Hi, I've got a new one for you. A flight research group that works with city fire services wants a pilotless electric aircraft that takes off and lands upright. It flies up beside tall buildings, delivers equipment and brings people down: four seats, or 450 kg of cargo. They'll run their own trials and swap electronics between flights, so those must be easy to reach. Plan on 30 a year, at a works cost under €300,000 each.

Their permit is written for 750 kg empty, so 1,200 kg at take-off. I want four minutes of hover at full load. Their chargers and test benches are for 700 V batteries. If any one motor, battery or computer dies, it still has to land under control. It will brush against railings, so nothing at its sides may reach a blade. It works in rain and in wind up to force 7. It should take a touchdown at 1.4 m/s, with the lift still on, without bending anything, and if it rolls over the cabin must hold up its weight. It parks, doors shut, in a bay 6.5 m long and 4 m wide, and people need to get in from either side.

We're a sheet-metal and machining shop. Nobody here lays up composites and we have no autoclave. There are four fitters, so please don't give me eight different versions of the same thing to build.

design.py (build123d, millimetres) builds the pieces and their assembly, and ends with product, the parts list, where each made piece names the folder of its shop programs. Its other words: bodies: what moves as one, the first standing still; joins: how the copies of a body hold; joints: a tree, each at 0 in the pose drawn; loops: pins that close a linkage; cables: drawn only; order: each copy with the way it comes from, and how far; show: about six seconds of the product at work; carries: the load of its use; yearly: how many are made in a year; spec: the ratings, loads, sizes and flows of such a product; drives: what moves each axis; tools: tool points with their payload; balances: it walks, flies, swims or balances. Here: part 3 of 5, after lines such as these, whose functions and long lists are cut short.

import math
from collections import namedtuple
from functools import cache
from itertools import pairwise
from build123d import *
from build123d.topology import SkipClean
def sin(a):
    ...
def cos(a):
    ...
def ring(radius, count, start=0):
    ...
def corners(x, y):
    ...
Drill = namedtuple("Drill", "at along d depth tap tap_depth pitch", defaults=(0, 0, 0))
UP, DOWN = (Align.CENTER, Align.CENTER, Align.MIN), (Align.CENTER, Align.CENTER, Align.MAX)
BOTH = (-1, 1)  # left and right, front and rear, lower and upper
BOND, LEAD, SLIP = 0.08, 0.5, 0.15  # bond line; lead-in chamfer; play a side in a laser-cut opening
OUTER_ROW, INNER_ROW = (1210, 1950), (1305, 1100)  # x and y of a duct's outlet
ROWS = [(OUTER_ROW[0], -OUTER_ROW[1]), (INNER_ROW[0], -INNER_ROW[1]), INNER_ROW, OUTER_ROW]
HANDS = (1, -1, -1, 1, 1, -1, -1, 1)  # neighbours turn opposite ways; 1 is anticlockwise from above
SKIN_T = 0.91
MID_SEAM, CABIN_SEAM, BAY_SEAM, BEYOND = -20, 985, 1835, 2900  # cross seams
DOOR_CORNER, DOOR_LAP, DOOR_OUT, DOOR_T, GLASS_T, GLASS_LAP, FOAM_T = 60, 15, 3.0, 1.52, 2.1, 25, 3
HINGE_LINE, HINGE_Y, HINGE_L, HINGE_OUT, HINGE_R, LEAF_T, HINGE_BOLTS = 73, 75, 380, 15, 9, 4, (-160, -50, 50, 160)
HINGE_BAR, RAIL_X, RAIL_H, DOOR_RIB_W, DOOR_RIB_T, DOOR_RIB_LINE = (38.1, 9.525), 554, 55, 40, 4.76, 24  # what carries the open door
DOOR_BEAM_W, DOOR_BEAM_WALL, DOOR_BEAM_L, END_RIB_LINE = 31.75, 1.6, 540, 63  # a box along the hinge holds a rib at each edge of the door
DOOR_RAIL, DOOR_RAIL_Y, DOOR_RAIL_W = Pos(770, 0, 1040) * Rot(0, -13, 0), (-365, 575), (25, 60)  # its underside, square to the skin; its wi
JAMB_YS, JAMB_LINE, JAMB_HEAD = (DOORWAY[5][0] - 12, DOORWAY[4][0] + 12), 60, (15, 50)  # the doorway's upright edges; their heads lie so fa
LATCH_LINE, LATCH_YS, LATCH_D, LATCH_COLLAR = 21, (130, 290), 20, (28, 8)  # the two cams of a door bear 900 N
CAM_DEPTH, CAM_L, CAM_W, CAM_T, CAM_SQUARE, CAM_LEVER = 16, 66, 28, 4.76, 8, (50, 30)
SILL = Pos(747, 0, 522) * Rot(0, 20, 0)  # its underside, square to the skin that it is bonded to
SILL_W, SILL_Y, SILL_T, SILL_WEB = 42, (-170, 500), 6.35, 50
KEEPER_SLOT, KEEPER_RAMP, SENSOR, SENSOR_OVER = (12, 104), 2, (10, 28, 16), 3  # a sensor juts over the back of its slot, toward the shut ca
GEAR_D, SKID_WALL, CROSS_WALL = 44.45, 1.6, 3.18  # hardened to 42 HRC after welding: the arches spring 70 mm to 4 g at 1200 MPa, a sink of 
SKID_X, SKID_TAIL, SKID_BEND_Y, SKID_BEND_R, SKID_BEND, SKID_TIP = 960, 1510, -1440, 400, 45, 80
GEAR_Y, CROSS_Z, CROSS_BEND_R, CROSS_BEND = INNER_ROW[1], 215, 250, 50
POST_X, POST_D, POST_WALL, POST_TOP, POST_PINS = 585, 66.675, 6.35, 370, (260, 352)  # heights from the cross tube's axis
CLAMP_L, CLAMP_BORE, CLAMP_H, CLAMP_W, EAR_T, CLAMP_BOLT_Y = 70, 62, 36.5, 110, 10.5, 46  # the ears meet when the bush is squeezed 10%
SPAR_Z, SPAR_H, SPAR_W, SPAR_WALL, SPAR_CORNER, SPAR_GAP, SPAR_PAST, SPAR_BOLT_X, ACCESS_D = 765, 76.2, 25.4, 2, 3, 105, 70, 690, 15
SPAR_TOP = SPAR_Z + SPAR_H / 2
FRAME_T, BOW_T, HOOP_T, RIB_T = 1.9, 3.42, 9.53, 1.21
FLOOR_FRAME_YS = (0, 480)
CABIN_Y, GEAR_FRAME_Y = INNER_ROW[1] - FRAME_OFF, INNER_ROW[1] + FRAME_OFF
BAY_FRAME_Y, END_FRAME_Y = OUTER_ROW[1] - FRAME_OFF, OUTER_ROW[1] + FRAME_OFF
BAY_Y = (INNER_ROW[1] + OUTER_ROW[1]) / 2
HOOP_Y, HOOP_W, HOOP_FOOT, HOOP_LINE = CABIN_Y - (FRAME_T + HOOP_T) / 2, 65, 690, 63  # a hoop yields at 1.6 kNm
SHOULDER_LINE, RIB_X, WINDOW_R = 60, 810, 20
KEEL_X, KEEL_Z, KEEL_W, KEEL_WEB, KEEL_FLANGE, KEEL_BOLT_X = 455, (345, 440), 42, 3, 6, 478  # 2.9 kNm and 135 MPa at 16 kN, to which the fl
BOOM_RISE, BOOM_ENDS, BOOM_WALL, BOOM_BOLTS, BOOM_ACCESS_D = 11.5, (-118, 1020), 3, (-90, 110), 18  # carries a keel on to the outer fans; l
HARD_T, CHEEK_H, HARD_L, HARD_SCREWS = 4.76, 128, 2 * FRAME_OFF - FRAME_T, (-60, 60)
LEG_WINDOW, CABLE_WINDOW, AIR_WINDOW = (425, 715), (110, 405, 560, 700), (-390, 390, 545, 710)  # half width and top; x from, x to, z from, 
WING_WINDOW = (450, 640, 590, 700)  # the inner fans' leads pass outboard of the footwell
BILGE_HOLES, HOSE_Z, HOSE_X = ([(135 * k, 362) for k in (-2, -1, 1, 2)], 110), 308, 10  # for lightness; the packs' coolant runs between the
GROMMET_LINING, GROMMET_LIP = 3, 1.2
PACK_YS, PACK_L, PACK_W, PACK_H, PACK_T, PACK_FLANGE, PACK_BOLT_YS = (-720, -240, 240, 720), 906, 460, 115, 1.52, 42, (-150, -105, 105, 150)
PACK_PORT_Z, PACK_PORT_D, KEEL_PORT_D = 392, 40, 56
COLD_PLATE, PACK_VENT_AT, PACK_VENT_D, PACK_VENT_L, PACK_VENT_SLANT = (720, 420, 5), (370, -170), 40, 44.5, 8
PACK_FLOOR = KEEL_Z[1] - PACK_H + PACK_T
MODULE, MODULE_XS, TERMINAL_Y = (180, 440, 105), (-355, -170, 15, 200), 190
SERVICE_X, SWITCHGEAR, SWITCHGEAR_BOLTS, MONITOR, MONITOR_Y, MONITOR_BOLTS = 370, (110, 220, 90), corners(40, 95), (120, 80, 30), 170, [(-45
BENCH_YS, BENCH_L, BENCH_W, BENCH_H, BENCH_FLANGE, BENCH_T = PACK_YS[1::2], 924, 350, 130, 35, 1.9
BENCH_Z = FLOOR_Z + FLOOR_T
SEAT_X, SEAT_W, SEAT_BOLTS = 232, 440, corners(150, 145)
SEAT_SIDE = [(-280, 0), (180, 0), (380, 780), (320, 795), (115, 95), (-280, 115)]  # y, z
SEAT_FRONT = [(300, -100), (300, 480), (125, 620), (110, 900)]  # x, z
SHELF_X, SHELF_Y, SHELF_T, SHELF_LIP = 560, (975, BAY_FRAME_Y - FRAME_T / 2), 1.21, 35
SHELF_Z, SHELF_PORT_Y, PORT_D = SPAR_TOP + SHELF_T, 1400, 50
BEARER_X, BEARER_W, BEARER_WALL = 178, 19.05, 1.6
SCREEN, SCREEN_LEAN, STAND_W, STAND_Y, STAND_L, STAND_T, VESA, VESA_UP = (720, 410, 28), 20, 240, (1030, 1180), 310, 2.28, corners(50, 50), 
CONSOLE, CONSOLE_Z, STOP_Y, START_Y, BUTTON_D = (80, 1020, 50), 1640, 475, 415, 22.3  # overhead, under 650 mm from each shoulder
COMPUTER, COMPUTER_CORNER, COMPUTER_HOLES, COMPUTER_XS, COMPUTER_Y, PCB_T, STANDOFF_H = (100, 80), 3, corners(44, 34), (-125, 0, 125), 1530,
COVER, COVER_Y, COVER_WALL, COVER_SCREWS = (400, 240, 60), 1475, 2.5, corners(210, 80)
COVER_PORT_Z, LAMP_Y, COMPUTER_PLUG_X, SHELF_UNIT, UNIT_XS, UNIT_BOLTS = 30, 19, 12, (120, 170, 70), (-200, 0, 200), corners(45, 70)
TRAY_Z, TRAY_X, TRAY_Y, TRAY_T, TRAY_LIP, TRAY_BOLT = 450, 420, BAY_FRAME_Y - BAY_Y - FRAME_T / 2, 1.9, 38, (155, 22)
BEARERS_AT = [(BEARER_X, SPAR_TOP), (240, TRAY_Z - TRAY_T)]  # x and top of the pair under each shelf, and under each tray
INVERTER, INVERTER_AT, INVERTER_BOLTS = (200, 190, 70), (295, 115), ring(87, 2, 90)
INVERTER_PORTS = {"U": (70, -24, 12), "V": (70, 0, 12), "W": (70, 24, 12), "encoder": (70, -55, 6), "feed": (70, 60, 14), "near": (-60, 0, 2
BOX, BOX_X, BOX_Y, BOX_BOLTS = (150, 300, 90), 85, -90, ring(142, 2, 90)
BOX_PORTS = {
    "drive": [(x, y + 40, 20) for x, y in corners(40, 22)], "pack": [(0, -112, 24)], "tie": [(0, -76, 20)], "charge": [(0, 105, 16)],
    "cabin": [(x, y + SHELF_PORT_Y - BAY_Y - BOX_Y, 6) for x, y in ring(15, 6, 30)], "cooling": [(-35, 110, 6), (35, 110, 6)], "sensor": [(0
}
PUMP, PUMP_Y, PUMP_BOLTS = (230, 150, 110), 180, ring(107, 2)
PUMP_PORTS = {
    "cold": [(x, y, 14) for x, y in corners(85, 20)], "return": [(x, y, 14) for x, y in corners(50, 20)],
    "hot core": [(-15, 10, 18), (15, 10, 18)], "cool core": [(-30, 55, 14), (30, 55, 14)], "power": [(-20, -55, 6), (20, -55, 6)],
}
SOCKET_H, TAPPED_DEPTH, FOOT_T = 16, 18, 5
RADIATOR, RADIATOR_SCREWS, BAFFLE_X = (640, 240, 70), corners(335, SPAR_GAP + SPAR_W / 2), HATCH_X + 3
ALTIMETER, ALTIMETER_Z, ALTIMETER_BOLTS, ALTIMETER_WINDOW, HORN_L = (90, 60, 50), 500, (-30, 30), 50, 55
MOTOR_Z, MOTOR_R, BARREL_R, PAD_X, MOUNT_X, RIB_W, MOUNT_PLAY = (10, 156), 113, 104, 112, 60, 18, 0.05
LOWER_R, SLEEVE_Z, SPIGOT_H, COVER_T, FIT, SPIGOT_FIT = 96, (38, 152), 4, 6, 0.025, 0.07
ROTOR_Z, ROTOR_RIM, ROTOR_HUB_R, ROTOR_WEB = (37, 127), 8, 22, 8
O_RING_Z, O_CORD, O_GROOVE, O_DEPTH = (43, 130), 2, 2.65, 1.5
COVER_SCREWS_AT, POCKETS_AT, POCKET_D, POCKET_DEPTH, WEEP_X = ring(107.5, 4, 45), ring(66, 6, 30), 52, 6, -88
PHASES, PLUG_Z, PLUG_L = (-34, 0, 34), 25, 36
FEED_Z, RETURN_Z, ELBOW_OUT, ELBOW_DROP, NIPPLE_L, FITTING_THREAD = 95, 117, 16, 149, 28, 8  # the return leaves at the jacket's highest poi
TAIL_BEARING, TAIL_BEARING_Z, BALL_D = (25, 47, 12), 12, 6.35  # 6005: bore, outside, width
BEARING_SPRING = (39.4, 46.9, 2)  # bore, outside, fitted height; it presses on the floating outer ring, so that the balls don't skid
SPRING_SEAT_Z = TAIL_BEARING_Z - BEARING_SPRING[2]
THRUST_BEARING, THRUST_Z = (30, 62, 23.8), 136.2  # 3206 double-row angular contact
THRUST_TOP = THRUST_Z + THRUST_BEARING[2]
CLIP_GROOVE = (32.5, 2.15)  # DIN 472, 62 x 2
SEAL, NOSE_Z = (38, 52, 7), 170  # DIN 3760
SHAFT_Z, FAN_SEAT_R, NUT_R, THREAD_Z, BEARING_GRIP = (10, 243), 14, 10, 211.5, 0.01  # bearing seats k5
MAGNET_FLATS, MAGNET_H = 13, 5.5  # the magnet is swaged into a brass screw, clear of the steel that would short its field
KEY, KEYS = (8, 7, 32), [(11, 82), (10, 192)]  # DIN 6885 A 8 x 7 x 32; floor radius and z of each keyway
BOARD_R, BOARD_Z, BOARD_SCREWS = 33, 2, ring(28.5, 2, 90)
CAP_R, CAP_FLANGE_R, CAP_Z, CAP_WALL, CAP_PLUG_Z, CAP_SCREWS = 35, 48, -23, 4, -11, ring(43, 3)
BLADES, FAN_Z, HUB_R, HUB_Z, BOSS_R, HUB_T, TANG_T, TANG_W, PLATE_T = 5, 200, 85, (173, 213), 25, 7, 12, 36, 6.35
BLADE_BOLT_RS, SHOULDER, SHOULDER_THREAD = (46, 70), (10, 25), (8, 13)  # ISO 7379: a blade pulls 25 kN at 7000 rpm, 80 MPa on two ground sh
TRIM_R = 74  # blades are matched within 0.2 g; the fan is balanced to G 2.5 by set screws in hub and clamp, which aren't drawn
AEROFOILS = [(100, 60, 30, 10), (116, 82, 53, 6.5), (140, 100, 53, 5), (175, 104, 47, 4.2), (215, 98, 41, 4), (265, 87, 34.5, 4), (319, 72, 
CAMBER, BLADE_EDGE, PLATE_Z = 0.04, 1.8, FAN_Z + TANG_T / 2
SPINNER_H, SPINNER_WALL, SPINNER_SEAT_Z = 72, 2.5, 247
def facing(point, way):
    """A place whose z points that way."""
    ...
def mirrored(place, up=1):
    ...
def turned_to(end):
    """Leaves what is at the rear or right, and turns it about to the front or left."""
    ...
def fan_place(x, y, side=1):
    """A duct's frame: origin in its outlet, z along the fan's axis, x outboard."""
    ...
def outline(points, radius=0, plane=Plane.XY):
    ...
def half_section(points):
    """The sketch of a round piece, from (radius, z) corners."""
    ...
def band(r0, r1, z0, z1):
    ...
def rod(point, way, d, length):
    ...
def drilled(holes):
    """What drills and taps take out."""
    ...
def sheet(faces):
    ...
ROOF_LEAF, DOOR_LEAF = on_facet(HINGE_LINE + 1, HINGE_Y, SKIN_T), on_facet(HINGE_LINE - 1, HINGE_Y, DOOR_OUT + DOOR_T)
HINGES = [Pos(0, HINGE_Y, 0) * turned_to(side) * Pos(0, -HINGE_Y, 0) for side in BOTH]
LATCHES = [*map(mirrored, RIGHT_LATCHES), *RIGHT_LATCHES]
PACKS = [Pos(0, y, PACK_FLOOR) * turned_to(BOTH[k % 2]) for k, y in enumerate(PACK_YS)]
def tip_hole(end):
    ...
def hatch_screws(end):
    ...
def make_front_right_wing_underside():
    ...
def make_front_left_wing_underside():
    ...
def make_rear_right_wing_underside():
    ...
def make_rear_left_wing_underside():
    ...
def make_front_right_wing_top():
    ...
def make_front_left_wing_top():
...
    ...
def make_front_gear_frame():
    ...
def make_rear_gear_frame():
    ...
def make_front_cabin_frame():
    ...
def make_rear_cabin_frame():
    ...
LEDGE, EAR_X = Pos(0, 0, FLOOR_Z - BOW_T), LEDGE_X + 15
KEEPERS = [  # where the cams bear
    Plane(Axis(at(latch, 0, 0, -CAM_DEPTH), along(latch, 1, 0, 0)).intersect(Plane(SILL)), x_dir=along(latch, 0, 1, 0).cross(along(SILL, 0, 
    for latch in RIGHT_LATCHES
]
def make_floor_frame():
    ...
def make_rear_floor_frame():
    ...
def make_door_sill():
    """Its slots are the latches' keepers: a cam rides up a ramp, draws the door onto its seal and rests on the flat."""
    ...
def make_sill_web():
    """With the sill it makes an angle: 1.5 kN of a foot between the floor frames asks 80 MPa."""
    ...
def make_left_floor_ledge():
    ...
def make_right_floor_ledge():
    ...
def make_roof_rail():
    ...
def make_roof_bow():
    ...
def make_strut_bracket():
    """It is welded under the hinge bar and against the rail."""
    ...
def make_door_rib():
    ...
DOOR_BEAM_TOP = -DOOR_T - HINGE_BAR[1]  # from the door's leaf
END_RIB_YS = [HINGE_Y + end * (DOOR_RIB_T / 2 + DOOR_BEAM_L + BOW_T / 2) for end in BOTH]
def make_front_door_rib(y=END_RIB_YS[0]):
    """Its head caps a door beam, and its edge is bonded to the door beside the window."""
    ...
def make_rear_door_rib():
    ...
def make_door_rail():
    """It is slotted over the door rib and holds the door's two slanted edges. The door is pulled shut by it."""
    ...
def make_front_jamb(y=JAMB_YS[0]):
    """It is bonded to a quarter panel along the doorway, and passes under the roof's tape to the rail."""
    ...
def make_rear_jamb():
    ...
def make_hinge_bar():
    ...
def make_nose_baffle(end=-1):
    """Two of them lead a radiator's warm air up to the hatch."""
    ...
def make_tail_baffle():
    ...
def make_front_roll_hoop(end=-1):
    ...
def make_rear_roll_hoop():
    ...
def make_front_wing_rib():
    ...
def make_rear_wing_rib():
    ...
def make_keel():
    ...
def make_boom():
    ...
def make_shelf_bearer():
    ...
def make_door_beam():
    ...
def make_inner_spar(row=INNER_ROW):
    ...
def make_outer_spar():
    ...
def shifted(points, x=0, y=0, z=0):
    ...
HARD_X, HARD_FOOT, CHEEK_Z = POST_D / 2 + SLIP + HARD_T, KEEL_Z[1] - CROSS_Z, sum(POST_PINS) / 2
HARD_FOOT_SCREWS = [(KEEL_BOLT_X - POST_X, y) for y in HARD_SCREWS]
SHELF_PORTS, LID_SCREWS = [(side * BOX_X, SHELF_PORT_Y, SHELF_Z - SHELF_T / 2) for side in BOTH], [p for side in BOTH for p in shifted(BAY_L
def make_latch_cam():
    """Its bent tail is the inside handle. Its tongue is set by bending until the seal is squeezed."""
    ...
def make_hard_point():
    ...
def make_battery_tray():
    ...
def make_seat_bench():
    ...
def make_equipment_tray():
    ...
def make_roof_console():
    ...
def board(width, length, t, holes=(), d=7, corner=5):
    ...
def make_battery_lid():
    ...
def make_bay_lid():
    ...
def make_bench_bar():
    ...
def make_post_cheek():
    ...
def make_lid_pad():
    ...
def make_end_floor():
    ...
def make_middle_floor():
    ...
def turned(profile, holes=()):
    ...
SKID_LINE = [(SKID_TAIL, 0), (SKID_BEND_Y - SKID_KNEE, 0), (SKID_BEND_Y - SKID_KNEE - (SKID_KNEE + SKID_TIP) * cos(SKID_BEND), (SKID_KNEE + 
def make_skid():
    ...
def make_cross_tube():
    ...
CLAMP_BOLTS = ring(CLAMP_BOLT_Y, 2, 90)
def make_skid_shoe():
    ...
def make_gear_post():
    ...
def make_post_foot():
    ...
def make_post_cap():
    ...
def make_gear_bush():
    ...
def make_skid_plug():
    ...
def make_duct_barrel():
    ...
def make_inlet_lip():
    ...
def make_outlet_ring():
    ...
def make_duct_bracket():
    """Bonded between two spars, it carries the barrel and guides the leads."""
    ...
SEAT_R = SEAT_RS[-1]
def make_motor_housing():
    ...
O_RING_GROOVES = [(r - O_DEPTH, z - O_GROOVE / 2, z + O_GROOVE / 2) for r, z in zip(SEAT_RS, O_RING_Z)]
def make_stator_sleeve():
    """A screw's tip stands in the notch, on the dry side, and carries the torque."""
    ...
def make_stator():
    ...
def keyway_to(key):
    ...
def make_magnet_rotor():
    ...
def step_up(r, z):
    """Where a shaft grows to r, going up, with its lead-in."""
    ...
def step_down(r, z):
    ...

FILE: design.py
TAIL_R, MAIN_R, COLLAR_R, TAIL_TOP, RELIEF = (TAIL_BEARING[0] + BEARING_GRIP) / 2, (THRUST_BEARING[0] + BEARING_GRIP) / 2, SEAL[0] / 2, TAIL_BEARING_Z + TAIL_BEARING[2], (8.85, 3.15)
SHAFT_TAIL = [*step_up(TAIL_R, SHAFT_Z[0]), (TAIL_R, TAIL_TOP), *step_up(MAIN_R, TAIL_TOP), (MAIN_R, ROTOR_Z[1]), (COLLAR_R, ROTOR_Z[1])]
SHAFT_NOSE = [(COLLAR_R, THRUST_Z), (MAIN_R, THRUST_Z), *step_down(MAIN_R, HUB_Z[0] - 1), (FAN_SEAT_R, HUB_Z[0] - 1), *step_down(FAN_SEAT_R, THREAD_Z), (NUT_R, THREAD_Z), (NUT_R, SHAFT_Z[1] - 1), (NUT_R - 1, SHAFT_Z[1])]
SHAFT_HOLES = [Drill((0, 0, z), (0, 0, -way), 5, 19, 6, 15) for z, way in zip(SHAFT_Z, BOTH)]


def key_outline(key):
    floor, z = KEYS[key]
    with BuildSketch(Plane((floor, 0, z), x_dir=(0, 0, 1), z_dir=(1, 0, 0))) as slot:
        SlotOverall(KEY[2], KEY[0])
    return slot.sketch


def make_motor_shaft():
    with BuildPart() as shaft:
        add(turned([(0, SHAFT_Z[0]), *SHAFT_TAIL, *SHAFT_NOSE, (0, SHAFT_Z[1])], SHAFT_HOLES))
        revolve(half_section(band(RELIEF[0], NUT_R, THREAD_Z, THREAD_Z + RELIEF[1])), mode=Mode.SUBTRACT)
        for key in range(len(KEYS)):
            extrude(key_outline(key), KEY[1], mode=Mode.SUBTRACT)
    return shaft.part


def make_key(key=0):
    with BuildPart() as bar:
        extrude(key_outline(key), KEY[1])
    return bar.part


LOWER_FACE, LOWER_TOP, TAIL_SEAT_R, SENSOR_WELL_R = MOTOR_Z[0] - COVER_T, MOTOR_Z[0] + SPIGOT_H, TAIL_BEARING[1] / 2, 21
LOWER_COVER_OUTSIDE = [*step_up(CAP_R - FIT, BOARD_Z), (CAP_R - FIT, LOWER_FACE), *step_up(MOTOR_R, LOWER_FACE), (MOTOR_R, MOTOR_Z[0])]
LOWER_COVER_INSIDE = [(LOWER_R - SPIGOT_FIT, MOTOR_Z[0]), *step_down(LOWER_R - SPIGOT_FIT, LOWER_TOP), (CAP_R, LOWER_TOP), *step_down(CAP_R, TAIL_TOP)]
LOWER_COVER_BORE = [(TAIL_SEAT_R + LEAD, TAIL_TOP), (TAIL_SEAT_R, TAIL_TOP - LEAD), (TAIL_SEAT_R, SPRING_SEAT_Z), (SENSOR_WELL_R, SPRING_SEAT_Z), (SENSOR_WELL_R, BOARD_Z)]  # this bearing floats
LOWER_COVER_HOLES = [
    *(Drill((x, y, LOWER_FACE), (0, 0, 1), 5.5, COVER_T + 1) for x, y in COVER_SCREWS_AT),
    *(Drill((x, y, LOWER_FACE), (0, 0, 1), 3.3, 14, 4, 12) for x, y in CAP_SCREWS),
    *(Drill((x, y, BOARD_Z), (0, 0, 1), 2.5, 10, 3, 8) for x, y in BOARD_SCREWS),
    Drill((WEEP_X, 0, LOWER_FACE), (0, 0, 1), 3, COVER_T + SPIGOT_H + 1),  # a leak drains at the lowest point
]
UPPER_FACE, THRUST_SEAT_R, NOSE_R, BOSS_Z, SEAL_R, SEAL_Z = MOTOR_Z[1] + COVER_T, THRUST_BEARING[1] / 2, 38, 130, SEAL[1] / 2, NOSE_Z - SEAL[2]
UPPER_COVER_INSIDE = [*step_up(NOSE_R, BOSS_Z), (NOSE_R, SLEEVE_Z[1]), *step_up(SEAT_R - SPIGOT_FIT, SLEEVE_Z[1]), (SEAT_R - SPIGOT_FIT, MOTOR_Z[1]), (MOTOR_R, MOTOR_Z[1])]
UPPER_COVER_OUTSIDE = [*step_down(MOTOR_R, UPPER_FACE), (NOSE_R, UPPER_FACE), *step_down(NOSE_R, NOSE_Z)]
SEAL_BORE = [(SEAL_R + LEAD, NOSE_Z), (SEAL_R, NOSE_Z - LEAD), (SEAL_R, SEAL_Z), (SEAL_R - 2, SEAL_Z)]
THRUST_BORE = [(SEAL_R - 2, THRUST_TOP), (THRUST_SEAT_R, THRUST_TOP), (THRUST_SEAT_R, BOSS_Z + LEAD), (THRUST_SEAT_R + LEAD, BOSS_Z)]
UPPER_COVER_HOLES = [Drill((x, y, UPPER_FACE), (0, 0, -1), 5.5, COVER_T + 1) for x, y in COVER_SCREWS_AT]


def make_lower_cover():
    with BuildPart() as cover:
        add(turned(LOWER_COVER_OUTSIDE + LOWER_COVER_INSIDE + LOWER_COVER_BORE, LOWER_COVER_HOLES))
        with Locations(*shifted(POCKETS_AT, z=LOWER_TOP)):
            Cylinder(POCKET_D / 2, POCKET_DEPTH, align=DOWN, mode=Mode.SUBTRACT)
    return cover.part


def make_upper_cover():
    with BuildPart() as cover:
        add(turned(UPPER_COVER_INSIDE + UPPER_COVER_OUTSIDE + SEAL_BORE + THRUST_BORE, UPPER_COVER_HOLES))
        revolve(half_section(band(SEAL_R, CLIP_GROOVE[0], THRUST_Z - CLIP_GROOVE[1], THRUST_Z)), mode=Mode.SUBTRACT)
        with Locations(*shifted(POCKETS_AT, z=SLEEVE_Z[1])):
            Cylinder(POCKET_D / 2, POCKET_DEPTH, align=UP, mode=Mode.SUBTRACT)
    return cover.part


def make_bearing_ring(sizes=TAIL_BEARING, inner=True):
    bore, outside, width = sizes
    land = bore / 2 + 0.16 * (outside - bore)
    r0, r1 = (bore / 2, land) if inner else (land + 0.03, outside / 2)
    with BuildPart() as race:
        revolve(half_section(band(r0, r1, 0, width)))
        chamfer(race.edges().filter_by(GeomType.CIRCLE).group_by(SortBy.RADIUS)[0 if inner else -1], 0.6)
        if sizes == TAIL_BEARING:  # only the balls in their groove hold its outer ring against the spring
            with Locations((0, 0, width / 2)):
                Torus((bore + outside) / 4, BALL_D / 2 + 0.03 * inner, mode=Mode.SUBTRACT if inner else Mode.ADD)
    return race.part


def make_bearing_spring():
    return turned(band(BEARING_SPRING[0] / 2, BEARING_SPRING[1] / 2, 0, BEARING_SPRING[2]))


def make_circlip():
    with BuildPart() as clip:
        revolve(half_section(band(CLIP_GROOVE[0] - 5, CLIP_GROOVE[0], THRUST_Z - 2, THRUST_Z)), revolution_arc=325)
    return clip.part


def make_shaft_seal():
    return turned([(COLLAR_R - 0.2, SEAL_Z + 2), (COLLAR_R + 1.5, SEAL_Z + 2), (COLLAR_R + 2.5, NOSE_Z - 2), (SEAL_R - 2, NOSE_Z - 2), (SEAL_R - 2, SEAL_Z), *step_up(SEAL_R + 0.1, SEAL_Z), (SEAL_R + 0.1, NOSE_Z), (COLLAR_R + 1, NOSE_Z)])


SEAL_RING_OUTSIDE = [(COLLAR_R, THRUST_TOP), *step_down(COLLAR_R, HUB_Z[0])]


def make_seal_ring():
    return turned([*SEAL_RING_OUTSIDE, (MAIN_R + FIT, HUB_Z[0]), (MAIN_R + FIT, THRUST_TOP)])


def make_o_ring(groove=0):
    with BuildPart() as cord:
        Torus(O_RING_GROOVES[groove][0] + O_CORD / 2, O_CORD / 2)
    return cord.part


def make_encoder_magnet():
    with BuildPart() as carrier:
        with BuildSketch():
            RegularPolygon(MAGNET_FLATS / 2, 6, major_radius=False)
        extrude(amount=-MAGNET_H)
        Cylinder(6 / 2, FITTING_THREAD, align=UP)
    return carrier.part


def make_encoder_board():
    with BuildPart() as pcb:
        with BuildSketch():
            Circle(BOARD_R)
            with Locations(*BOARD_SCREWS):
                Circle(3.2 / 2, mode=Mode.SUBTRACT)
        extrude(amount=PCB_T)
    return pcb.part


CAP_OUTER_R, CAP_FLANGE_Z, CAP_FLOOR = CAP_R + CAP_WALL, LOWER_FACE - CAP_WALL, CAP_Z + 2
CAP_OUTSIDE = [(CAP_OUTER_R - 2, CAP_Z), (CAP_OUTER_R, CAP_Z + 2), (CAP_OUTER_R, CAP_FLANGE_Z), (CAP_FLANGE_R, CAP_FLANGE_Z), (CAP_FLANGE_R, LOWER_FACE)]
CAP_BORE = [(CAP_R + LEAD, LOWER_FACE), (CAP_R, LOWER_FACE - LEAD), (CAP_R, CAP_FLOOR), (0, CAP_FLOOR)]
CAP_HOLES = [*(Drill((x, y, LOWER_FACE), (0, 0, -1), 4.5, CAP_WALL + 1) for x, y in CAP_SCREWS), Drill((-CAP_OUTER_R, 0, CAP_PLUG_Z), (1, 0, 0), 10.5, 12, 12, 9, 1.5)]


def make_encoder_cap():
    return turned([(0, CAP_Z), *CAP_OUTSIDE, *CAP_BORE], CAP_HOLES)


def fitting(thread, flats, height, nose_d, bore):
    """A nipple, or a socket with its plug in it, with its thread pointing down."""
    with BuildPart() as body:
        with BuildSketch():
            RegularPolygon(flats / 2, 6, major_radius=False)
        extrude(amount=6)
        Cylinder(nose_d / 2, height, align=UP)
        chamfer(body.edges().sort_by(Axis.Z)[-1], 0.8)
        Cylinder(thread / 2, FITTING_THREAD, align=DOWN)
        Hole(bore / 2)
    return body.part


def make_phase_connector():
    return fitting(20, 24, PLUG_L, 23, 12.2)


def make_encoder_connector():
    return fitting(12, 15, 30, 14, 6.2)


def make_coolant_nipple():
    return fitting(14, 17, NIPPLE_L, 11, 8)


def make_coolant_elbow():
    with BuildPart() as elbow:
        with BuildLine(Plane.XZ) as path:
            FilletPolyline((-FITTING_THREAD, 0), (ELBOW_OUT, 0), (ELBOW_OUT, -ELBOW_DROP), radius=9)
        with BuildSketch(Plane.YZ.offset(-FITTING_THREAD)):
            Circle(7)
        sweep(path=path.wire())
        add([rod((0, 0, 0), (1, 0, 0), 20, 5), rod((ELBOW_OUT, 0, -ELBOW_DROP), (0, 0, 1), 24, 34)])
        with BuildSketch(Plane.YZ.offset(-FITTING_THREAD)):
            Circle(4)
        sweep(path=path.wire(), mode=Mode.SUBTRACT)
    return elbow.part


# ======== Fan ========
TANG_Z = FAN_Z - TANG_T / 2
BLADE_BOLTS = [place for r in BLADE_BOLT_RS for place in ring(r, BLADES)]
HUB_UNDERSIDE = [*step_up(BOSS_R, HUB_Z[0]), (BOSS_R, TANG_Z - HUB_T), *step_up(HUB_R, TANG_Z - HUB_T)]
HUB_TOP = [(HUB_R, TANG_Z), (BOSS_R, TANG_Z), *step_down(BOSS_R, HUB_Z[1])]
HUB_BORE = [(FAN_SEAT_R + LEAD, HUB_Z[1]), (FAN_SEAT_R + 0.01, HUB_Z[1] - LEAD), (FAN_SEAT_R + 0.01, HUB_Z[0] + LEAD), (FAN_SEAT_R + LEAD, HUB_Z[0])]
BLADE_HOLES = [Drill((r, 0, TANG_T / 2), (0, 0, -1), SHOULDER[0], TANG_T + 3) for r in BLADE_BOLT_RS]


def flange_holes(top, t):
    """Reamed holes for the blade bolts, and tapped ones between the blades for balancing."""
    bolts = [Drill((x, y, top), (0, 0, -1), SHOULDER[0], t + 3) for x, y in BLADE_BOLTS]
    return bolts + [Drill((x, y, top), (0, 0, -1), 5, t + 5, 6, t + 3) for x, y in ring(TRIM_R, BLADES, 180 / BLADES)]


def make_fan_hub():
    with BuildPart() as hub:
        add(turned(HUB_UNDERSIDE + HUB_TOP + HUB_BORE, flange_holes(TANG_Z, HUB_T)))
        Box(keyway_to(1), KEY[0], HUB_Z[1], align=(Align.MIN, Align.CENTER, Align.MIN), mode=Mode.SUBTRACT)
    return hub.part


def blade_sections(hand, stock=0):
    """From root to tip, each section's lower and upper side as three edges that run from the leading to the trailing edge. The tang is forged with stock, and milled."""
    def tang(x, t, way):
        points = [(x, hand * y, way * z) for y, z in ((TANG_W / 2, 0), (TANG_W / 2 - 2, t / 2), (2 - TANG_W / 2, t / 2), (-TANG_W / 2, 0))]
        return list(map(Edge.make_line, points, points[1:]))

    def aerofoil(x, chord, pitch, t, way):
        point = lambda s, h: (x, hand * s * cos(pitch), s * sin(pitch) + h / cos(pitch))
        half, edge, belly = chord / 2, way * BLADE_EDGE / 2, way * (2 * t / 3 - BLADE_EDGE / 6) + CAMBER * chord
        side = Edge.make_bezier(point(half - 0.4, edge), point(0.7 * half, belly), point(-0.1 * half, belly), point(0.4 - half, edge))
        return [Edge.make_line(point(half, 0), side @ 0), side, Edge.make_line(side @ 1, point(-half, 0))]

    roots = [(BOSS_R + 1.5, 3), (BOSS_R + 3, TANG_T), *((r, TANG_T + 2 * stock) for r in (BOSS_R + 4, HUB_R - 1) if stock), (HUB_R + 2, TANG_T)]
    return [[tang(*root, way) for way in BOTH] for root in roots] + [[aerofoil(*sizes, way) for way in BOTH] for sizes in AEROFOILS]

def make_anticlockwise_blade(hand=1):
    sections = blade_sections(hand)
    skin = [Face.make_surface_from_curves(a, b) for near, far in zip(sections, sections[1:]) for a, b in zip(sum(near, []), sum(far, []))]
    with BuildPart() as blade:
        add(sheet([skin, [Face(Wire(sum(sections[k], []))) for k in (0, -1)]]))
        add(drilled(BLADE_HOLES), mode=Mode.SUBTRACT)
    return blade.part


def make_clockwise_blade():
    return make_anticlockwise_blade(-1)


def make_blade_clamp():
    with BuildPart() as plate:
        with BuildSketch():
            Circle(HUB_R)
            Circle(BOSS_R + SLIP, mode=Mode.SUBTRACT)
        extrude(amount=PLATE_T)
        add(drilled(flange_holes(PLATE_T, PLATE_T)), mode=Mode.SUBTRACT)
    return plate.part


SPINNER_RIM = PLATE_Z + PLATE_T + 0.3


def make_spinner():
    crown = SPINNER_RIM + SPINNER_H
    with BuildPart() as spinner:
        with BuildSketch(Plane.XZ):
            with BuildLine():
                for inset in (0, SPINNER_WALL):
                    TangentArc((0, crown - inset), (HUB_R - inset, SPINNER_RIM), tangent=(1, 0))
                Line((0, crown), (0, crown - SPINNER_WALL))
                Line((HUB_R, SPINNER_RIM), (HUB_R - SPINNER_WALL, SPINNER_RIM))
            make_face()
            add(outline([(3.3, SHAFT_Z[1]), (8, SHAFT_Z[1]), (9, crown - 1), (3.3, crown - 1)]))
            add(outline([(0, SPINNER_SEAT_Z), (5.5, SPINNER_SEAT_Z), (6.5, crown + 1), (0, crown + 1)]), mode=Mode.SUBTRACT)
        revolve()
    return spinner.part


# ======== Avionics and bought units ========
def make_flight_computer():
    return board(*COMPUTER, PCB_T, COMPUTER_HOLES, 3.2, COMPUTER_CORNER)


def make_avionics_cover():
    width, length, height = COVER
    with BuildPart() as cover:
        with BuildSketch():
            RectangleRounded(width, length, WINDOW_R)
        extrude(amount=height)
        fillet(cover.edges().group_by(Axis.Z)[-1], 10)
        offset(amount=-COVER_WALL, openings=cover.faces().sort_by(Axis.Z)[0])
        with Locations(*COVER_SCREWS):
            Box(22, 24, 3, align=UP)
            Hole(4.8 / 2, 4)
        add([rod((side * BOX_X, 0, COVER_PORT_Z), (0, -1, 0), 30, length) for side in BOTH], mode=Mode.SUBTRACT)
        with Locations(*((x, COMPUTER_Y + LAMP_Y - COVER_Y, height) for x in COMPUTER_XS)):
            Hole(12, 2 * COVER_WALL)  # a vent over each status lamp
    return cover.part


def unit(size, bolts=(), d=5, ports=(), extras=()):
    """A case that stands on z = 0, tapped from below, with sockets (x, y, lead's diameter) on its lid."""
    with BuildPart() as case:
        with BuildSketch():
            RectangleRounded(*size[:2], 8)
        extrude(amount=size[2])
        for solid in [*(rod((x, y, size[2]), (0, 0, 1), lead + 8, SOCKET_H) for x, y, lead in ports), *extras]:
            add(solid)
        for place in bolts:
            add(rod(place, (0, 0, 1), d, TAPPED_DEPTH), mode=Mode.SUBTRACT)
    return case.part


def make_battery_module():
    return unit(MODULE, extras=[rod((0, end * TERMINAL_Y, MODULE[2]), (0, 0, 1), 20, 8) for end in BOTH])


def make_pack_switchgear():
    return unit(SWITCHGEAR, SWITCHGEAR_BOLTS, extras=[rod((0, 0, PACK_PORT_Z - PACK_FLOOR), (1, 0, 0), PACK_PORT_D, PACK_L / 2 - SERVICE_X)])


COUPLING_Y = COLD_PLATE[1] / 2 - 30


def make_cold_plate():
    """Feed and return run through it, with a dry-break coupling at each end."""
    width, length, t = COLD_PLATE
    drop = PACK_FLOOR - PACK_T - HOSE_Z
    with BuildPart() as plate:
        with Locations((sum(MODULE_XS) / len(MODULE_XS), 0)):
            Box(width, length, t, align=DOWN)
        add([rod((side * HOSE_X, -COUPLING_Y, -drop), (0, 1, 0), 16, 2 * COUPLING_Y) for side in BOTH])
        Box(2 * HOSE_X + 8, length / 2, drop, align=DOWN)
    return plate.part


def make_pack_vent():
    """A cell's gas bursts its membrane, which lies flush in the belly, and goes overboard."""
    r = PACK_VENT_D / 2
    with BuildPart() as vent:
        revolve(half_section([(0, -2 * PACK_VENT_L), (r, -2 * PACK_VENT_L), (r, -3), (r + 12, -3), (r + 12, 0), (r - 2, 0), (r - 2, 4 - PACK_VENT_L), (0, 4 - PACK_VENT_L)]))
        split(bisect_by=Plane(Pos(0, 0, -PACK_VENT_L) * Rot(0, -PACK_VENT_SLANT, 0)))
    return vent.part


def make_cell_monitor():
    return unit(MONITOR, MONITOR_BOLTS)


def footed_unit(size, bolts, ports, extras=()):
    """A case that is screwed down from above, by a foot in a recess at each side."""
    with BuildPart() as case:
        add(unit(size, ports=ports, extras=extras))
        with Locations(*shifted(bolts, z=FOOT_T)):
            Box(20, 20, size[2], align=UP, mode=Mode.SUBTRACT)
            Hole(7 / 2)
    return case.part


def make_inverter():
    return footed_unit(INVERTER, INVERTER_BOLTS, INVERTER_PORTS.values())


def make_distribution_box():
    return footed_unit(BOX, BOX_BOLTS, [port for ports in BOX_PORTS.values() for port in ports])


def make_coolant_pump():
    return footed_unit(PUMP, PUMP_BOLTS, [port for ports in PUMP_PORTS.values() for port in ports], [rod((side * HOSE_X, 0), (0, 0, -1), 11, NIPPLE_L) for side in BOTH])


def make_shelf_unit():
    return unit(SHELF_UNIT, UNIT_BOLTS)


def make_screen():
    return unit(SCREEN, VESA, 4)


def make_radar_altimeter():
    width, depth, height = ALTIMETER
    return unit((width, height, depth), [(x, 0) for x in ALTIMETER_BOLTS], extras=[rod((0, 0, depth / 2), (0, 1, 0), ALTIMETER_WINDOW - 4, HORN_L)])


def make_radiator():
    width, length, height = RADIATOR
    with BuildPart() as radiator:
        Box(width, length, height, align=UP)
        Box(2 * RADIATOR_SCREWS[1][0] + 24, length + 10, 3, align=UP)
        with Locations(*RADIATOR_SCREWS):
            Hole(4.8 / 2)
        with BuildSketch(Plane.XY.offset(height)):
            with Locations((-width / 4, 0), (width / 4, 0)):
                Circle(length / 2 - 5)
                Circle(40, mode=Mode.SUBTRACT)
        extrude(amount=-height / 2, mode=Mode.SUBTRACT)
        with Locations(*ring(35, 2, 90)):
            Cylinder(22, height + 30, align=UP)  # a filler for each core, at the highest point of its circuit
    return radiator.part


def make_seat():
    with BuildPart() as seat:
        extrude(outline(SEAT_SIDE, 25, Plane.YZ), SEAT_W / 2, both=True)
        extrude(outline(both_sides(SEAT_FRONT), 40, Plane.XZ), 500, both=True, mode=Mode.INTERSECT)
        add([rod(place, (0, 0, 1), 8, TAPPED_DEPTH) for place in SEAT_BOLTS], mode=Mode.SUBTRACT)
    return seat.part


def make_stop_button():
    return turned([(0, -45), (10, -45), (10, -12), (11, -12), (11, 0), (15, 0), (15, 12), (8, 12), (8, 20), (20, 20), (20, 28), (14, 33), (0, 33)])


def make_start_button():
    return turned([(0, -45), (10, -45), (10, -12), (11, -12), (11, 0), (15, 0), (15, 12), (12, 12), (12, 9), (0, 9)])


def make_button_nut():
    return turned(band(11, 15, -6, 0))


def make_latch_nut():
    return turned(band(LATCH_D / 2, 13, -6, 0))


def make_latch_sensor():
    return board(*SENSOR, corner=1)


def make_grommet(width=PORT_D, height=PORT_D, t=SHELF_T):
    """Lines a round hole or a window in a wall that is t thick."""
    edge = Wire.make_circle(width / 2) if width == height else outline(corners(width / 2, height / 2), WINDOW_R).outer_wire()
    with BuildPart() as grommet:
        extrude(Face(edge.offset_2d(GROMMET_LIP), [edge.offset_2d(-GROMMET_LINING)]), (t + GROMMET_LINING) / 2, both=True)
        extrude(Face(edge.offset_2d(2 * GROMMET_LIP), [edge]), t / 2, both=True, mode=Mode.SUBTRACT)
    return grommet.part


# ======== Standard fasteners ========
CAP_HEADS = {3: (5.5, 2.5), 4: (7, 3), 5: (8.5, 4), 6: (10, 5), 8: (13, 6), 10: (16, 8)}  # ISO 4762: head and key
BUTTON_HEADS = {5: (9.5, 2.75, 3), 6: (10.5, 3.3, 4)}  # ISO 7380: head, height and key
CLINCH_NUTS = {5: (6.4, 8.7, 2), 6: (8.7, 11, 4)}  # shank, body and height
LOCK_NUTS = {6: (10, 7), 8: (13, 9.2), 10: (16, 11.5), 20: (30, 24)}  # flats and height


def screw(d, length, head_d, head_h, key, crown=0):
    with BuildPart() as bolt:
        Cylinder(head_d / 2, head_h, align=UP)
        if crown:
            chamfer(bolt.edges().sort_by(Axis.Z)[-1], crown)
        Cylinder(d / 2, length, align=DOWN)
        with BuildSketch(Plane.XY.offset(head_h)):
            RegularPolygon(key / 2, 6, major_radius=False)
        extrude(amount=-0.6 * head_h, mode=Mode.SUBTRACT)
    return bolt.part


def make_cap_screw(d=5, length=16):
    return screw(d, length, CAP_HEADS[d][0], d, CAP_HEADS[d][1])


def make_button_screw(d=5, length=10):
    return screw(d, length, *BUTTON_HEADS[d], crown=2)


def make_shoulder_screw():
    with BuildPart() as bolt:
        add(screw(SHOULDER[0] - 0.02, SHOULDER[1], 16, 7, 5))
        Cylinder(SHOULDER_THREAD[0] / 2, SHOULDER[1] + SHOULDER_THREAD[1], align=DOWN)
    return bolt.part


def make_flange_nut():
    with BuildPart() as nut:
        with BuildSketch():
            RegularPolygon(13 / 2, 6, major_radius=False)
        extrude(amount=8)
        Cylinder(17.9 / 2, 1.5, align=UP)
        Hole(SHOULDER_THREAD[0] / 2)
    return nut.part


def make_tapping_screw():
    return screw(4.2, 9.5, 8, 3.1, 3, crown=1)


def make_lock_nut(d=6):
    flats, height = LOCK_NUTS[d]
    with BuildPart() as nut:
        with BuildSketch():
            RegularPolygon(flats / 2, 6, major_radius=False)
            Circle(d / 2, mode=Mode.SUBTRACT)
        extrude(amount=height)
    return nut.part


def make_fan_washer():
    return turned(band(10.5, 18.5, 0, 3))


def make_clinch_nut(d=6):
    shank, body, height = CLINCH_NUTS[d]
    return turned([(d / 2, -0.9), (shank / 2, -0.9), (shank / 2, 0), (body / 2, 0), (body / 2, height), (d / 2, height)])


def make_standoff():
    return turned(band(1.5, 2.1, 0, STANDOFF_H))


# ======== Places ========
X, Y, Z = Vector(1, 0, 0), Vector(0, 1, 0), Vector(0, 0, 1)
FAN_ROWS = [(x, y, side) for x, y in ROWS for side in BOTH]
FANS = [fan_place(*row) for row in FAN_ROWS]
ENDS = [turned_to(end) for end in BOTH]
QUARTERS = [(side, end) for end in BOTH for side in BOTH]
SPARS = [Pos(0, y, SPAR_Z) * turned_to(way) * Pos(0, SPAR_GAP + SPAR_W / 2, 0) for _, y in ROWS for way in BOTH]
HOOP_SPARS = (3, 4)
POSTS = [Pos(side * POST_X, end * GEAR_Y, CROSS_Z) * turned_to(side) for side, end in QUARTERS]
BOOMS = [Plane((side * (KEEL_X - SPAR_W / 2), end * GEAR_Y, sum(KEEL_Z) / 2), x_dir=(way := Vector(0, end * cos(BOOM_RISE), sin(BOOM_RISE))), z_dir=(X * side).cross(way)).location for side, end in QUARTERS]
RIGHT_SENSORS = [keeper * Pos(SENSOR_OVER - KEEPER_SLOT[0] - SENSOR[0] / 2, 0, SILL_T) for keeper in KEEPERS]
SENSORS = [*map(mirrored, RIGHT_SENSORS), *RIGHT_SENSORS]
SILL_WEBS = either_side(SILL * lengthways(-SILL_W - BOW_T, BOW_T), BOW_T)
STRUTS = [hinge * Plane((STRUT_PINS[0][0], HINGE_Y + (DOOR_RIB_T + SHOULDER[1]) / 2, STRUT_PINS[0][1]), x_dir=strut_reach(), z_dir=Y).location for hinge in HINGES]
DOOR_BEAMS = [
    hinge * DOOR_LEAF * Pos(DOOR_BEAM_W / 2, side * end * (DOOR_RIB_T + DOOR_BEAM_L) / 2, DOOR_BEAM_TOP - DOOR_BEAM_W / 2) * Rot(0, 0, 90)
    for side, hinge in zip(BOTH, HINGES) for end in BOTH
]
DOOR_RAILS = either_side(DOOR_RAIL, BOW_T)
CONSOLE_PLACE = Pos(0, HINGE_Y, CONSOLE_Z)
SKIDS = [Pos(side * SKID_X, 0, GEAR_D / 2) for side in BOTH]
SHOES = [Plane((side * SKID_X, end * GEAR_Y, GEAR_D / 2), x_dir=Y, z_dir=(-side * cos(CROSS_BEND), 0, sin(CROSS_BEND))).location for side, end in QUARTERS]
SKID_ENDS = [skid * place for skid in SKIDS for place in (facing((0, *SKID_LINE[-1]), (0, -cos(SKID_BEND), sin(SKID_BEND))), facing((0, *SKID_LINE[0]), Y))]
BENCHES = [Pos(0, y, BENCH_Z) for y in BENCH_YS]
SEATS = [bench * Pos(side * SEAT_X, 0, BENCH_H) for bench in BENCHES for side in BOTH]
BAYS = [end * Pos(0, BAY_Y, TRAY_Z) for end in ENDS]
BOXES = [[bay * Pos(side * BOX_X, BOX_Y, 0) for side in BOTH] for bay in BAYS]
INVERTERS = [Pos(side * INVERTER_AT[0], math.copysign(BAY_Y + math.copysign(INVERTER_AT[1], abs(y) - BAY_Y), y), TRAY_Z) * turned_to(side) for _, y, side in FAN_ROWS]
RADIATORS = [end * Pos(0, OUTER_ROW[1], SPAR_TOP) for end in ENDS]
ALTIMETER_PLACE = Pos(0, END_FRAME_Y + FRAME_T / 2, ALTIMETER_Z) * Rot(-90, 0, 0)
FRONT = ENDS[0]


def pattern(places, points, z=0, way=Z):
    """Where screws or nuts stand: at the points (x, y) of each place, their heads that way."""
    return [place * facing((x, y, z), way) for place in places for x, y, *_ in points]


def leaf_bolts(leaf):
    return pattern([hinge * leaf for hinge in HINGES], [(0, y) for y in HINGE_BOLTS], LEAF_T)


def in_windows(windows, *ys):
    return [Pos((x0 + x1) / 2, end * y, (z0 + z1) / 2) * Plane.XZ.location for end in BOTH for y in ys for x0, x1, z0, z1 in windows]


def blade_places(hand):
    return [fan * Rot(0, 0, 360 * k / BLADES) * Pos(0, 0, FAN_Z) for fan, turn in zip(FANS, HANDS) if turn == hand for k in range(BLADES)]


if __name__ == "__main__":
    keel, hard_point, inner_spar, outer_spar, front_rib, rear_rib = make_keel(), make_hard_point(), make_inner_spar(), make_outer_spar(), make_front_wing_rib(), make_rear_wing_rib()
    boom, bearer, sill, rail, bow, hinge_bar, door_rib = make_boom(), make_shelf_bearer(), make_door_sill(), make_roof_rail(), make_roof_bow(), make_hinge_bar(), make_door_rib()
    door_beam, front_door_rib, rear_door_rib, door_rail, front_jamb, rear_jamb = make_door_beam(), make_front_door_rib(), make_rear_door_rib(), make_door_rail(), make_front_jamb(), make_rear_jamb()
    nose_baffle, tail_baffle, end_floor, middle_floor, lid_pad, latch_nut, sensor = make_nose_baffle(), make_tail_baffle(), make_end_floor(), make_middle_floor(), make_lid_pad(), make_latch_nut(), make_latch_sensor()
    window_grommet, wing_grommet, loom_grommet = (make_grommet(x1 - x0, z1 - z0, FRAME_T) for x0, x1, z0, z1 in (CABLE_WINDOW, WING_WINDOW, LOOM_WINDOWS[1]))
    keel_grommet, shelf_grommet, hose_grommet = make_grommet(KEEL_PORT_D, KEEL_PORT_D, KEEL_WEB), make_grommet(), make_grommet(t=FRAME_T)
    sill_web, strut_bracket, strut_tube, strut_rod, post_foot, gear_bush = make_sill_web(), make_strut_bracket(), make_strut_tube(), make_strut_rod(), make_post_foot(), make_gear_bush()
    cold_plate, pack_vent, bench_bar, bay_lid, stop_button, start_button, button_nut = make_cold_plate(), make_pack_vent(), make_bench_bar(), make_bay_lid(), make_stop_button(), make_start_button(), make_button_nut()
    skid, cross_tube, skid_shoe, skid_plug, gear_post, post_cap, post_cheek = make_skid(), make_cross_tube(), make_skid_shoe(), make_skid_plug(), make_gear_post(), make_post_cap(), make_post_cheek()
    tip_plug, roof_leaf, door_leaf, latch_body, latch_handle, latch_cam = make_tip_plug(), make_hinge_roof_leaf(), make_hinge_door_leaf(), make_latch_body(), make_latch_handle(), make_latch_cam()
    duct_barrel, inlet_lip, outlet_ring, duct_bracket = make_duct_barrel(), make_inlet_lip(), make_outlet_ring(), make_duct_bracket()
    housing, sleeve, stator, rotor, shaft, lower_cover, upper_cover = make_motor_housing(), make_stator_sleeve(), make_stator(), make_magnet_rotor(), make_motor_shaft(), make_lower_cover(), make_upper_cover()
    rotor_key, fan_key, lower_o_ring, upper_o_ring, circlip, shaft_seal, seal_ring = make_key(0), make_key(1), make_o_ring(0), make_o_ring(1), make_circlip(), make_shaft_seal(), make_seal_ring()
    tail_inner, tail_outer, thrust_inner, thrust_outer = (make_bearing_ring(sizes, inner) for sizes in (TAIL_BEARING, THRUST_BEARING) for inner in (True, False))
    bearing_spring, magnet, encoder_board, encoder_cap = make_bearing_spring(), make_encoder_magnet(), make_encoder_board(), make_encoder_cap()
    encoder_connector, phase_connector, nipple, elbow = make_encoder_connector(), make_phase_connector(), make_coolant_nipple(), make_coolant_elbow()
    fan_hub, anticlockwise_blade, clockwise_blade, blade_clamp, spinner = make_fan_hub(), make_anticlockwise_blade(), make_clockwise_blade(), make_blade_clamp(), make_spinner()
    battery_tray, battery_lid, module, switchgear, monitor = make_battery_tray(), make_battery_lid(), make_battery_module(), make_pack_switchgear(), make_cell_monitor()
    bench, seat, equipment_tray, inverter, box, pump, radiator = make_seat_bench(), make_seat(), make_equipment_tray(), make_inverter(), make_distribution_box(), make_coolant_pump(), make_radiator()
    computer, shelf_unit, standoff, fan_washer, tapping_screw = make_flight_computer(), make_shelf_unit(), make_standoff(), make_fan_washer(), make_tapping_screw()
    m3x8, m4x10, m5x16, m6x12, m6x16, m8x16, m8x25, m8x35, m10x20, m10x90 = (make_cap_screw(*size) for size in ((3, 8), (4, 10), (5, 16), (6, 12), (6, 16), (8, 16), (8, 25), (8, 35), (10, 20), (10, 90)))
    button_m5x10, button_m5x12, button_m6x20, m6x25 = make_button_screw(5, 10), make_button_screw(5, 12), make_button_screw(6, 20), make_cap_screw(6, 25)
    shoulder_screw, flange_nut = make_shoulder_screw(), make_flange_nut()
    nut_m6, nut_m8, nut_m10, nut_m20 = map(make_lock_nut, LOCK_NUTS)
    clinch_m5, clinch_m6 = map(make_clinch_nut, CLINCH_NUTS)

    assembly = Compound(children=[
        across(FLOOR_FRAME_YS[0], BOW_T) * make_floor_frame(),  # Floor frame-1
        across(FLOOR_FRAME_YS[1], BOW_T) * make_rear_floor_frame(),  # Rear floor frame-1
        across(-CABIN_Y, FRAME_T) * make_front_cabin_frame(),  # Front cabin frame-1
        across(CABIN_Y, FRAME_T) * make_rear_cabin_frame(),  # Rear cabin frame-1
        across(-GEAR_FRAME_Y, FRAME_T) * make_front_gear_frame(),  # Front gear frame-1
        across(GEAR_FRAME_Y, FRAME_T) * make_rear_gear_frame(),  # Rear gear frame-1
        across(-BAY_FRAME_Y, FRAME_T) * make_front_bay_frame(),  # Front bay frame-1
        across(BAY_FRAME_Y, FRAME_T) * make_rear_bay_frame(),  # Rear bay frame-1
        across(-END_FRAME_Y, FRAME_T) * make_nose_frame(),  # Nose frame-1
        across(END_FRAME_Y, FRAME_T) * make_tail_frame(),  # Tail frame-1
        across(-HOOP_Y, HOOP_T) * make_front_roll_hoop(),  # Front roll hoop-1
        across(HOOP_Y, HOOP_T) * make_rear_roll_hoop(),  # Rear roll hoop-1
        *[across(-BAY_Y, RIB_T, side) * front_rib for side in BOTH],  # Front wing rib
        *[across(BAY_Y, RIB_T, side) * rear_rib for side in BOTH],  # Rear wing rib
        *[place * keel for place in ENDS],  # Keel
        *[place * boom for place in BOOMS],  # Boom
        *[place * facing((s, BOOM_WALL - SPAR_W / 2, 0), Y) * m10x20 for place in BOOMS for s in BOOM_BOLTS],  # Boom bolt
        *[place * facing((s, -SPAR_W / 2 - KEEL_WEB, 0), -Y) * nut_m10 for place in BOOMS for s in BOOM_BOLTS],  # Boom nut
        *[place * hard_point for place in POSTS],  # Hard point
        *[place * Pos(0, 0, CHEEK_Z) * lengthways(HARD_X, HARD_T) * post_cheek for place in POSTS],  # Post cheek
        *[place * m6x12 for place in pattern(POSTS, HARD_FOOT_SCREWS, HARD_FOOT + HARD_T)],  # Hard point screw
        *[Pos(side * x, end * BAY_Y, top - BEARER_W / 2) * Rot(0, 0, 90) * bearer for x, top in BEARERS_AT for side, end in QUARTERS],  # Shelf bearer
        *[place * sill for place in either_side(SILL)],  # Door sill
        *[place * sill_web for place in SILL_WEBS],  # Sill web
        LEDGE * make_left_floor_ledge(),  # Left floor ledge-1
        LEDGE * make_right_floor_ledge(),  # Right floor ledge-1
        *[lengthways(side * RAIL_X, BOW_T) * rail for side in BOTH],  # Roof rail
        *[across(HINGE_Y + end * (HINGE_L + BOW_T) / 2, BOW_T) * bow for end in BOTH],  # Roof bow
        CONSOLE_PLACE * make_roof_console(),  # Roof console-1
        *[hinge * leaf * Pos(0, 0, -t) * hinge_bar for leaf, t in ((ROOF_LEAF, SKIN_T), (DOOR_LEAF, DOOR_T)) for hinge in HINGES],  # Hinge bar
        *[across(HINGE_Y, DOOR_RIB_T, side) * door_rib for side in BOTH],  # Door rib
        *[place * door_beam for place in DOOR_BEAMS],  # Door beam
        *[across(END_RIB_YS[0], BOW_T, side) * front_door_rib for side in BOTH],  # Front door rib
        *[across(END_RIB_YS[1], BOW_T, side) * rear_door_rib for side in BOTH],  # Rear door rib
        *[place * door_rail for place in DOOR_RAILS],  # Door rail
        *[across(JAMB_YS[0], BOW_T, side) * front_jamb for side in BOTH],  # Front jamb
        *[across(JAMB_YS[1], BOW_T, side) * rear_jamb for side in BOTH],  # Rear jamb
        *[across(HINGE_Y, DOOR_RIB_T, side) * strut_bracket for side in BOTH],  # Strut bracket
        *[place * strut_tube for place in STRUTS],  # Gas strut tube
        *[place * strut_rod for place in STRUTS],  # Gas strut rod
        *[place * shoulder_screw for place in pattern(STRUTS, [(0, 0), (STRUT_L, 0)], SHOULDER[1] / 2)],  # Strut pin
        *[place * flange_nut for place in pattern(STRUTS, [(0, 0), (STRUT_L, 0)], -SHOULDER[1] / 2 - DOOR_RIB_T, -Z)],  # Strut nut
        *[lengthways(side * BAFFLE_X, SKIN_T) * nose_baffle for side in BOTH],  # Nose baffle
        *[lengthways(side * BAFFLE_X, SKIN_T) * tail_baffle for side in BOTH],  # Tail baffle
        *[place * window_grommet for place in in_windows(CABLE_WINDOWS, BAY_FRAME_Y)],  # Window grommet
        *[place * wing_grommet for place in in_windows(WING_WINDOWS, GEAR_FRAME_Y)],  # Wing grommet
        *[facing((0, end * y, HOSE_Z), Y) * hose_grommet for end in BOTH for y in (CABIN_Y, GEAR_FRAME_Y)],  # Hose grommet
        facing((0, FLOOR_FRAME_YS[1], HOSE_Z), Y) * make_grommet(t=BOW_T),  # Floor grommet-1
        *[place * loom_grommet for place in in_windows(LOOM_WINDOWS, CABIN_Y, GEAR_FRAME_Y)],  # Loom grommet
        *[place * facing((KEEL_X + KEEL_WEB / 2, 0, PACK_PORT_Z - PACK_FLOOR), X) * keel_grommet for place in PACKS],  # Keel grommet
        *[place * shelf_grommet for place in (FRONT * Pos(*SHELF_PORTS[1]), *(Pos(*port) for port in SHELF_PORTS))],  # Shelf grommet
        *[place * inner_spar for place in SPARS[2:6]],  # Inner spar
        *[place * outer_spar for place in SPARS[:2] + SPARS[6:]],  # Outer spar
        *[place * facing((x, SPAR_W / 2 - SPAR_WALL, 0), -Y) * m8x25 for place in SPARS for x, _ in SPAR_BOLTS],  # Spar bolt
        *[place * facing((x, SPAR_W / 2 + FRAME_T + HOOP_T * (k in HOOP_SPARS), 0), Y) * nut_m8 for k, place in enumerate(SPARS) for x, _ in SPAR_BOLTS],  # Spar nut
        Location() * make_nose_belly(),  # Nose belly-1
        Location() * make_front_bay_belly(),  # Front bay belly-1
        Location() * make_front_cabin_belly(),  # Front cabin belly-1
        Location() * make_rear_cabin_belly(),  # Rear cabin belly-1
        Location() * make_rear_bay_belly(),  # Rear bay belly-1
        Location() * make_tail_belly(),  # Tail belly-1
        Location() * make_front_left_wing_underside(),  # Front left wing underside-1
        Location() * make_front_right_wing_underside(),  # Front right wing underside-1
        Location() * make_rear_left_wing_underside(),  # Rear left wing underside-1
        Location() * make_rear_right_wing_underside(),  # Rear right wing underside-1
        Location() * make_front_left_wing_top(),  # Front left wing top-1
        Location() * make_front_right_wing_top(),  # Front right wing top-1
        Location() * make_rear_left_wing_top(),  # Rear left wing top-1
        Location() * make_rear_right_wing_top(),  # Rear right wing top-1
        Location() * make_nose_deck(),  # Nose deck-1
        Location() * make_tail_deck(),  # Tail deck-1
        Location() * make_nose_hatch(),  # Nose hatch-1

        Location() * make_tail_hatch(),  # Tail hatch-1
        *[place * Rot(180, 0, 0) * clinch_m5 for end in BOTH for place in hatch_screws(end)],  # Hatch nut
        *[place * Pos(0, 0, 2 * SKIN_T + BOND) * button_m5x10 for end in BOTH for place in hatch_screws(end)],  # Hatch screw
        Location() * make_front_left_quarter(),  # Front left quarter-1
        Location() * make_front_right_quarter(),  # Front right quarter-1
        Location() * make_rear_left_quarter(),  # Rear left quarter-1
        Location() * make_rear_right_quarter(),  # Rear right quarter-1
        Location() * make_roof(),  # Roof-1
        Location() * make_cabin_back(),  # Cabin back-1
        Location() * make_root_tape(-1, -1, -1),  # Front left lower tape-1
        Location() * make_root_tape(-1, -1, 1),  # Front right lower tape-1
        Location() * make_root_tape(-1, 1, -1),  # Rear left lower tape-1
        Location() * make_root_tape(-1, 1, 1),  # Rear right lower tape-1
        Location() * make_root_tape(1, -1, -1),  # Front left upper tape-1
        Location() * make_root_tape(1, -1, 1),  # Front right upper tape-1
        Location() * make_root_tape(1, 1, -1),  # Rear left upper tape-1
        Location() * make_root_tape(1, 1, 1),  # Rear right upper tape-1
        Location() * make_waist_tape(-1, -1),  # Front left waist tape-1
        Location() * make_waist_tape(-1, 1),  # Front right waist tape-1
        Location() * make_waist_tape(1, -1),  # Rear left waist tape-1
        Location() * make_waist_tape(1, 1),  # Rear right waist tape-1
        Location() * make_cross_tape(-1, -BAY_SEAM),  # Nose belly tape-1
        Location() * make_cross_tape(-1, -GEAR_Y),  # Front belly tape-1
        Location() * make_cross_tape(-1, MID_SEAM),  # Middle belly tape-1
        Location() * make_cross_tape(-1, GEAR_Y),  # Rear belly tape-1
        Location() * make_cross_tape(-1, BAY_SEAM),  # Tail belly tape-1
        Location() * make_cross_tape(1, -BAY_SEAM),  # Nose deck tape-1
        Location() * make_cross_tape(1, BAY_SEAM),  # Tail deck tape-1
        Location() * make_roof_tape(-1),  # Left roof tape-1
        Location() * make_roof_tape(1),  # Right roof tape-1
        Location() * make_cabin_back_tape(),  # Cabin back tape-1
        Location() * make_windscreen_bead(),  # Windscreen bead-1
        Location() * make_windscreen(),  # Windscreen-1
        *[facing(tip_hole(end).at, Y * end) * tip_plug for end in BOTH],  # Tip plug
        Location() * make_left_door(),  # Left door-1
        Location() * make_right_door(),  # Right door-1
        Location() * make_left_door_bead(),  # Left door bead-1
        Location() * make_right_door_bead(),  # Right door bead-1
        Location() * make_left_door_glass(),  # Left door glass-1
        Location() * make_right_door_glass(),  # Right door glass-1
        Location() * make_left_door_seal(),  # Left door seal-1
        Location() * make_right_door_seal(),  # Right door seal-1
        *[place * roof_leaf for place in HINGES],  # Hinge roof leaf
        *[place * door_leaf for place in HINGES],  # Hinge door leaf
        *[place * button_m5x12 for place in leaf_bolts(ROOF_LEAF)],  # Roof leaf bolt
        *[place * button_m5x12 for place in leaf_bolts(DOOR_LEAF)],  # Door leaf bolt
        *[place * latch_body for place in LATCHES],  # Latch body
        *[place * Pos(0, 0, -DOOR_T - BOND) * latch_nut for place in LATCHES],  # Latch nut
        *[place * sensor for place in SENSORS],  # Latch sensor
        *[place * latch_handle for place in LATCHES],  # Latch handle
        *[place * Pos(0, 0, -CAM_DEPTH - CAM_T) * latch_cam for place in LATCHES],  # Latch cam
        *[place * facing((0, 0, -CAM_DEPTH - CAM_T), -Z) * button_m5x12 for place in LATCHES],  # Latch screw
        *[place * skid for place in SKIDS],  # Skid
        *[Pos(0, end * GEAR_Y, CROSS_Z) * cross_tube for end in BOTH],  # Cross tube
        *[place * skid_shoe for place in SHOES],  # Skid shoe
        *[place * skid_plug for place in SKID_ENDS],  # Skid plug
        *[place * gear_post for place in POSTS],  # Gear post
        *[place * post_foot for place in POSTS],  # Post foot
        *[place * Rot(0, 90, 0) * gear_bush for place in POSTS],  # Gear bush
        *[place * Rot(180, 0, 0) * post_cap for place in POSTS],  # Post cap
        *[place * m8x35 for place in pattern(POSTS, CLAMP_BOLTS, EAR_T)],  # Post cap screw
        *[place * nut_m8 for place in pattern(POSTS, CLAMP_BOLTS, -EAR_T, -Z)],  # Post cap nut
        *[place * facing((-HARD_X, 0, z), -X) * m10x90 for place in POSTS for z in POST_PINS],  # Post bolt
        *[place * facing((HARD_X, 0, z), X) * nut_m10 for place in POSTS for z in POST_PINS],  # Post nut
        *[fan * duct_barrel for fan in FANS],  # Duct barrel
        *[fan * inlet_lip for fan in FANS],  # Inlet lip
        *[fan * outlet_ring for fan in FANS],  # Outlet ring
        *[fan * duct_bracket for fan in FANS],  # Duct bracket
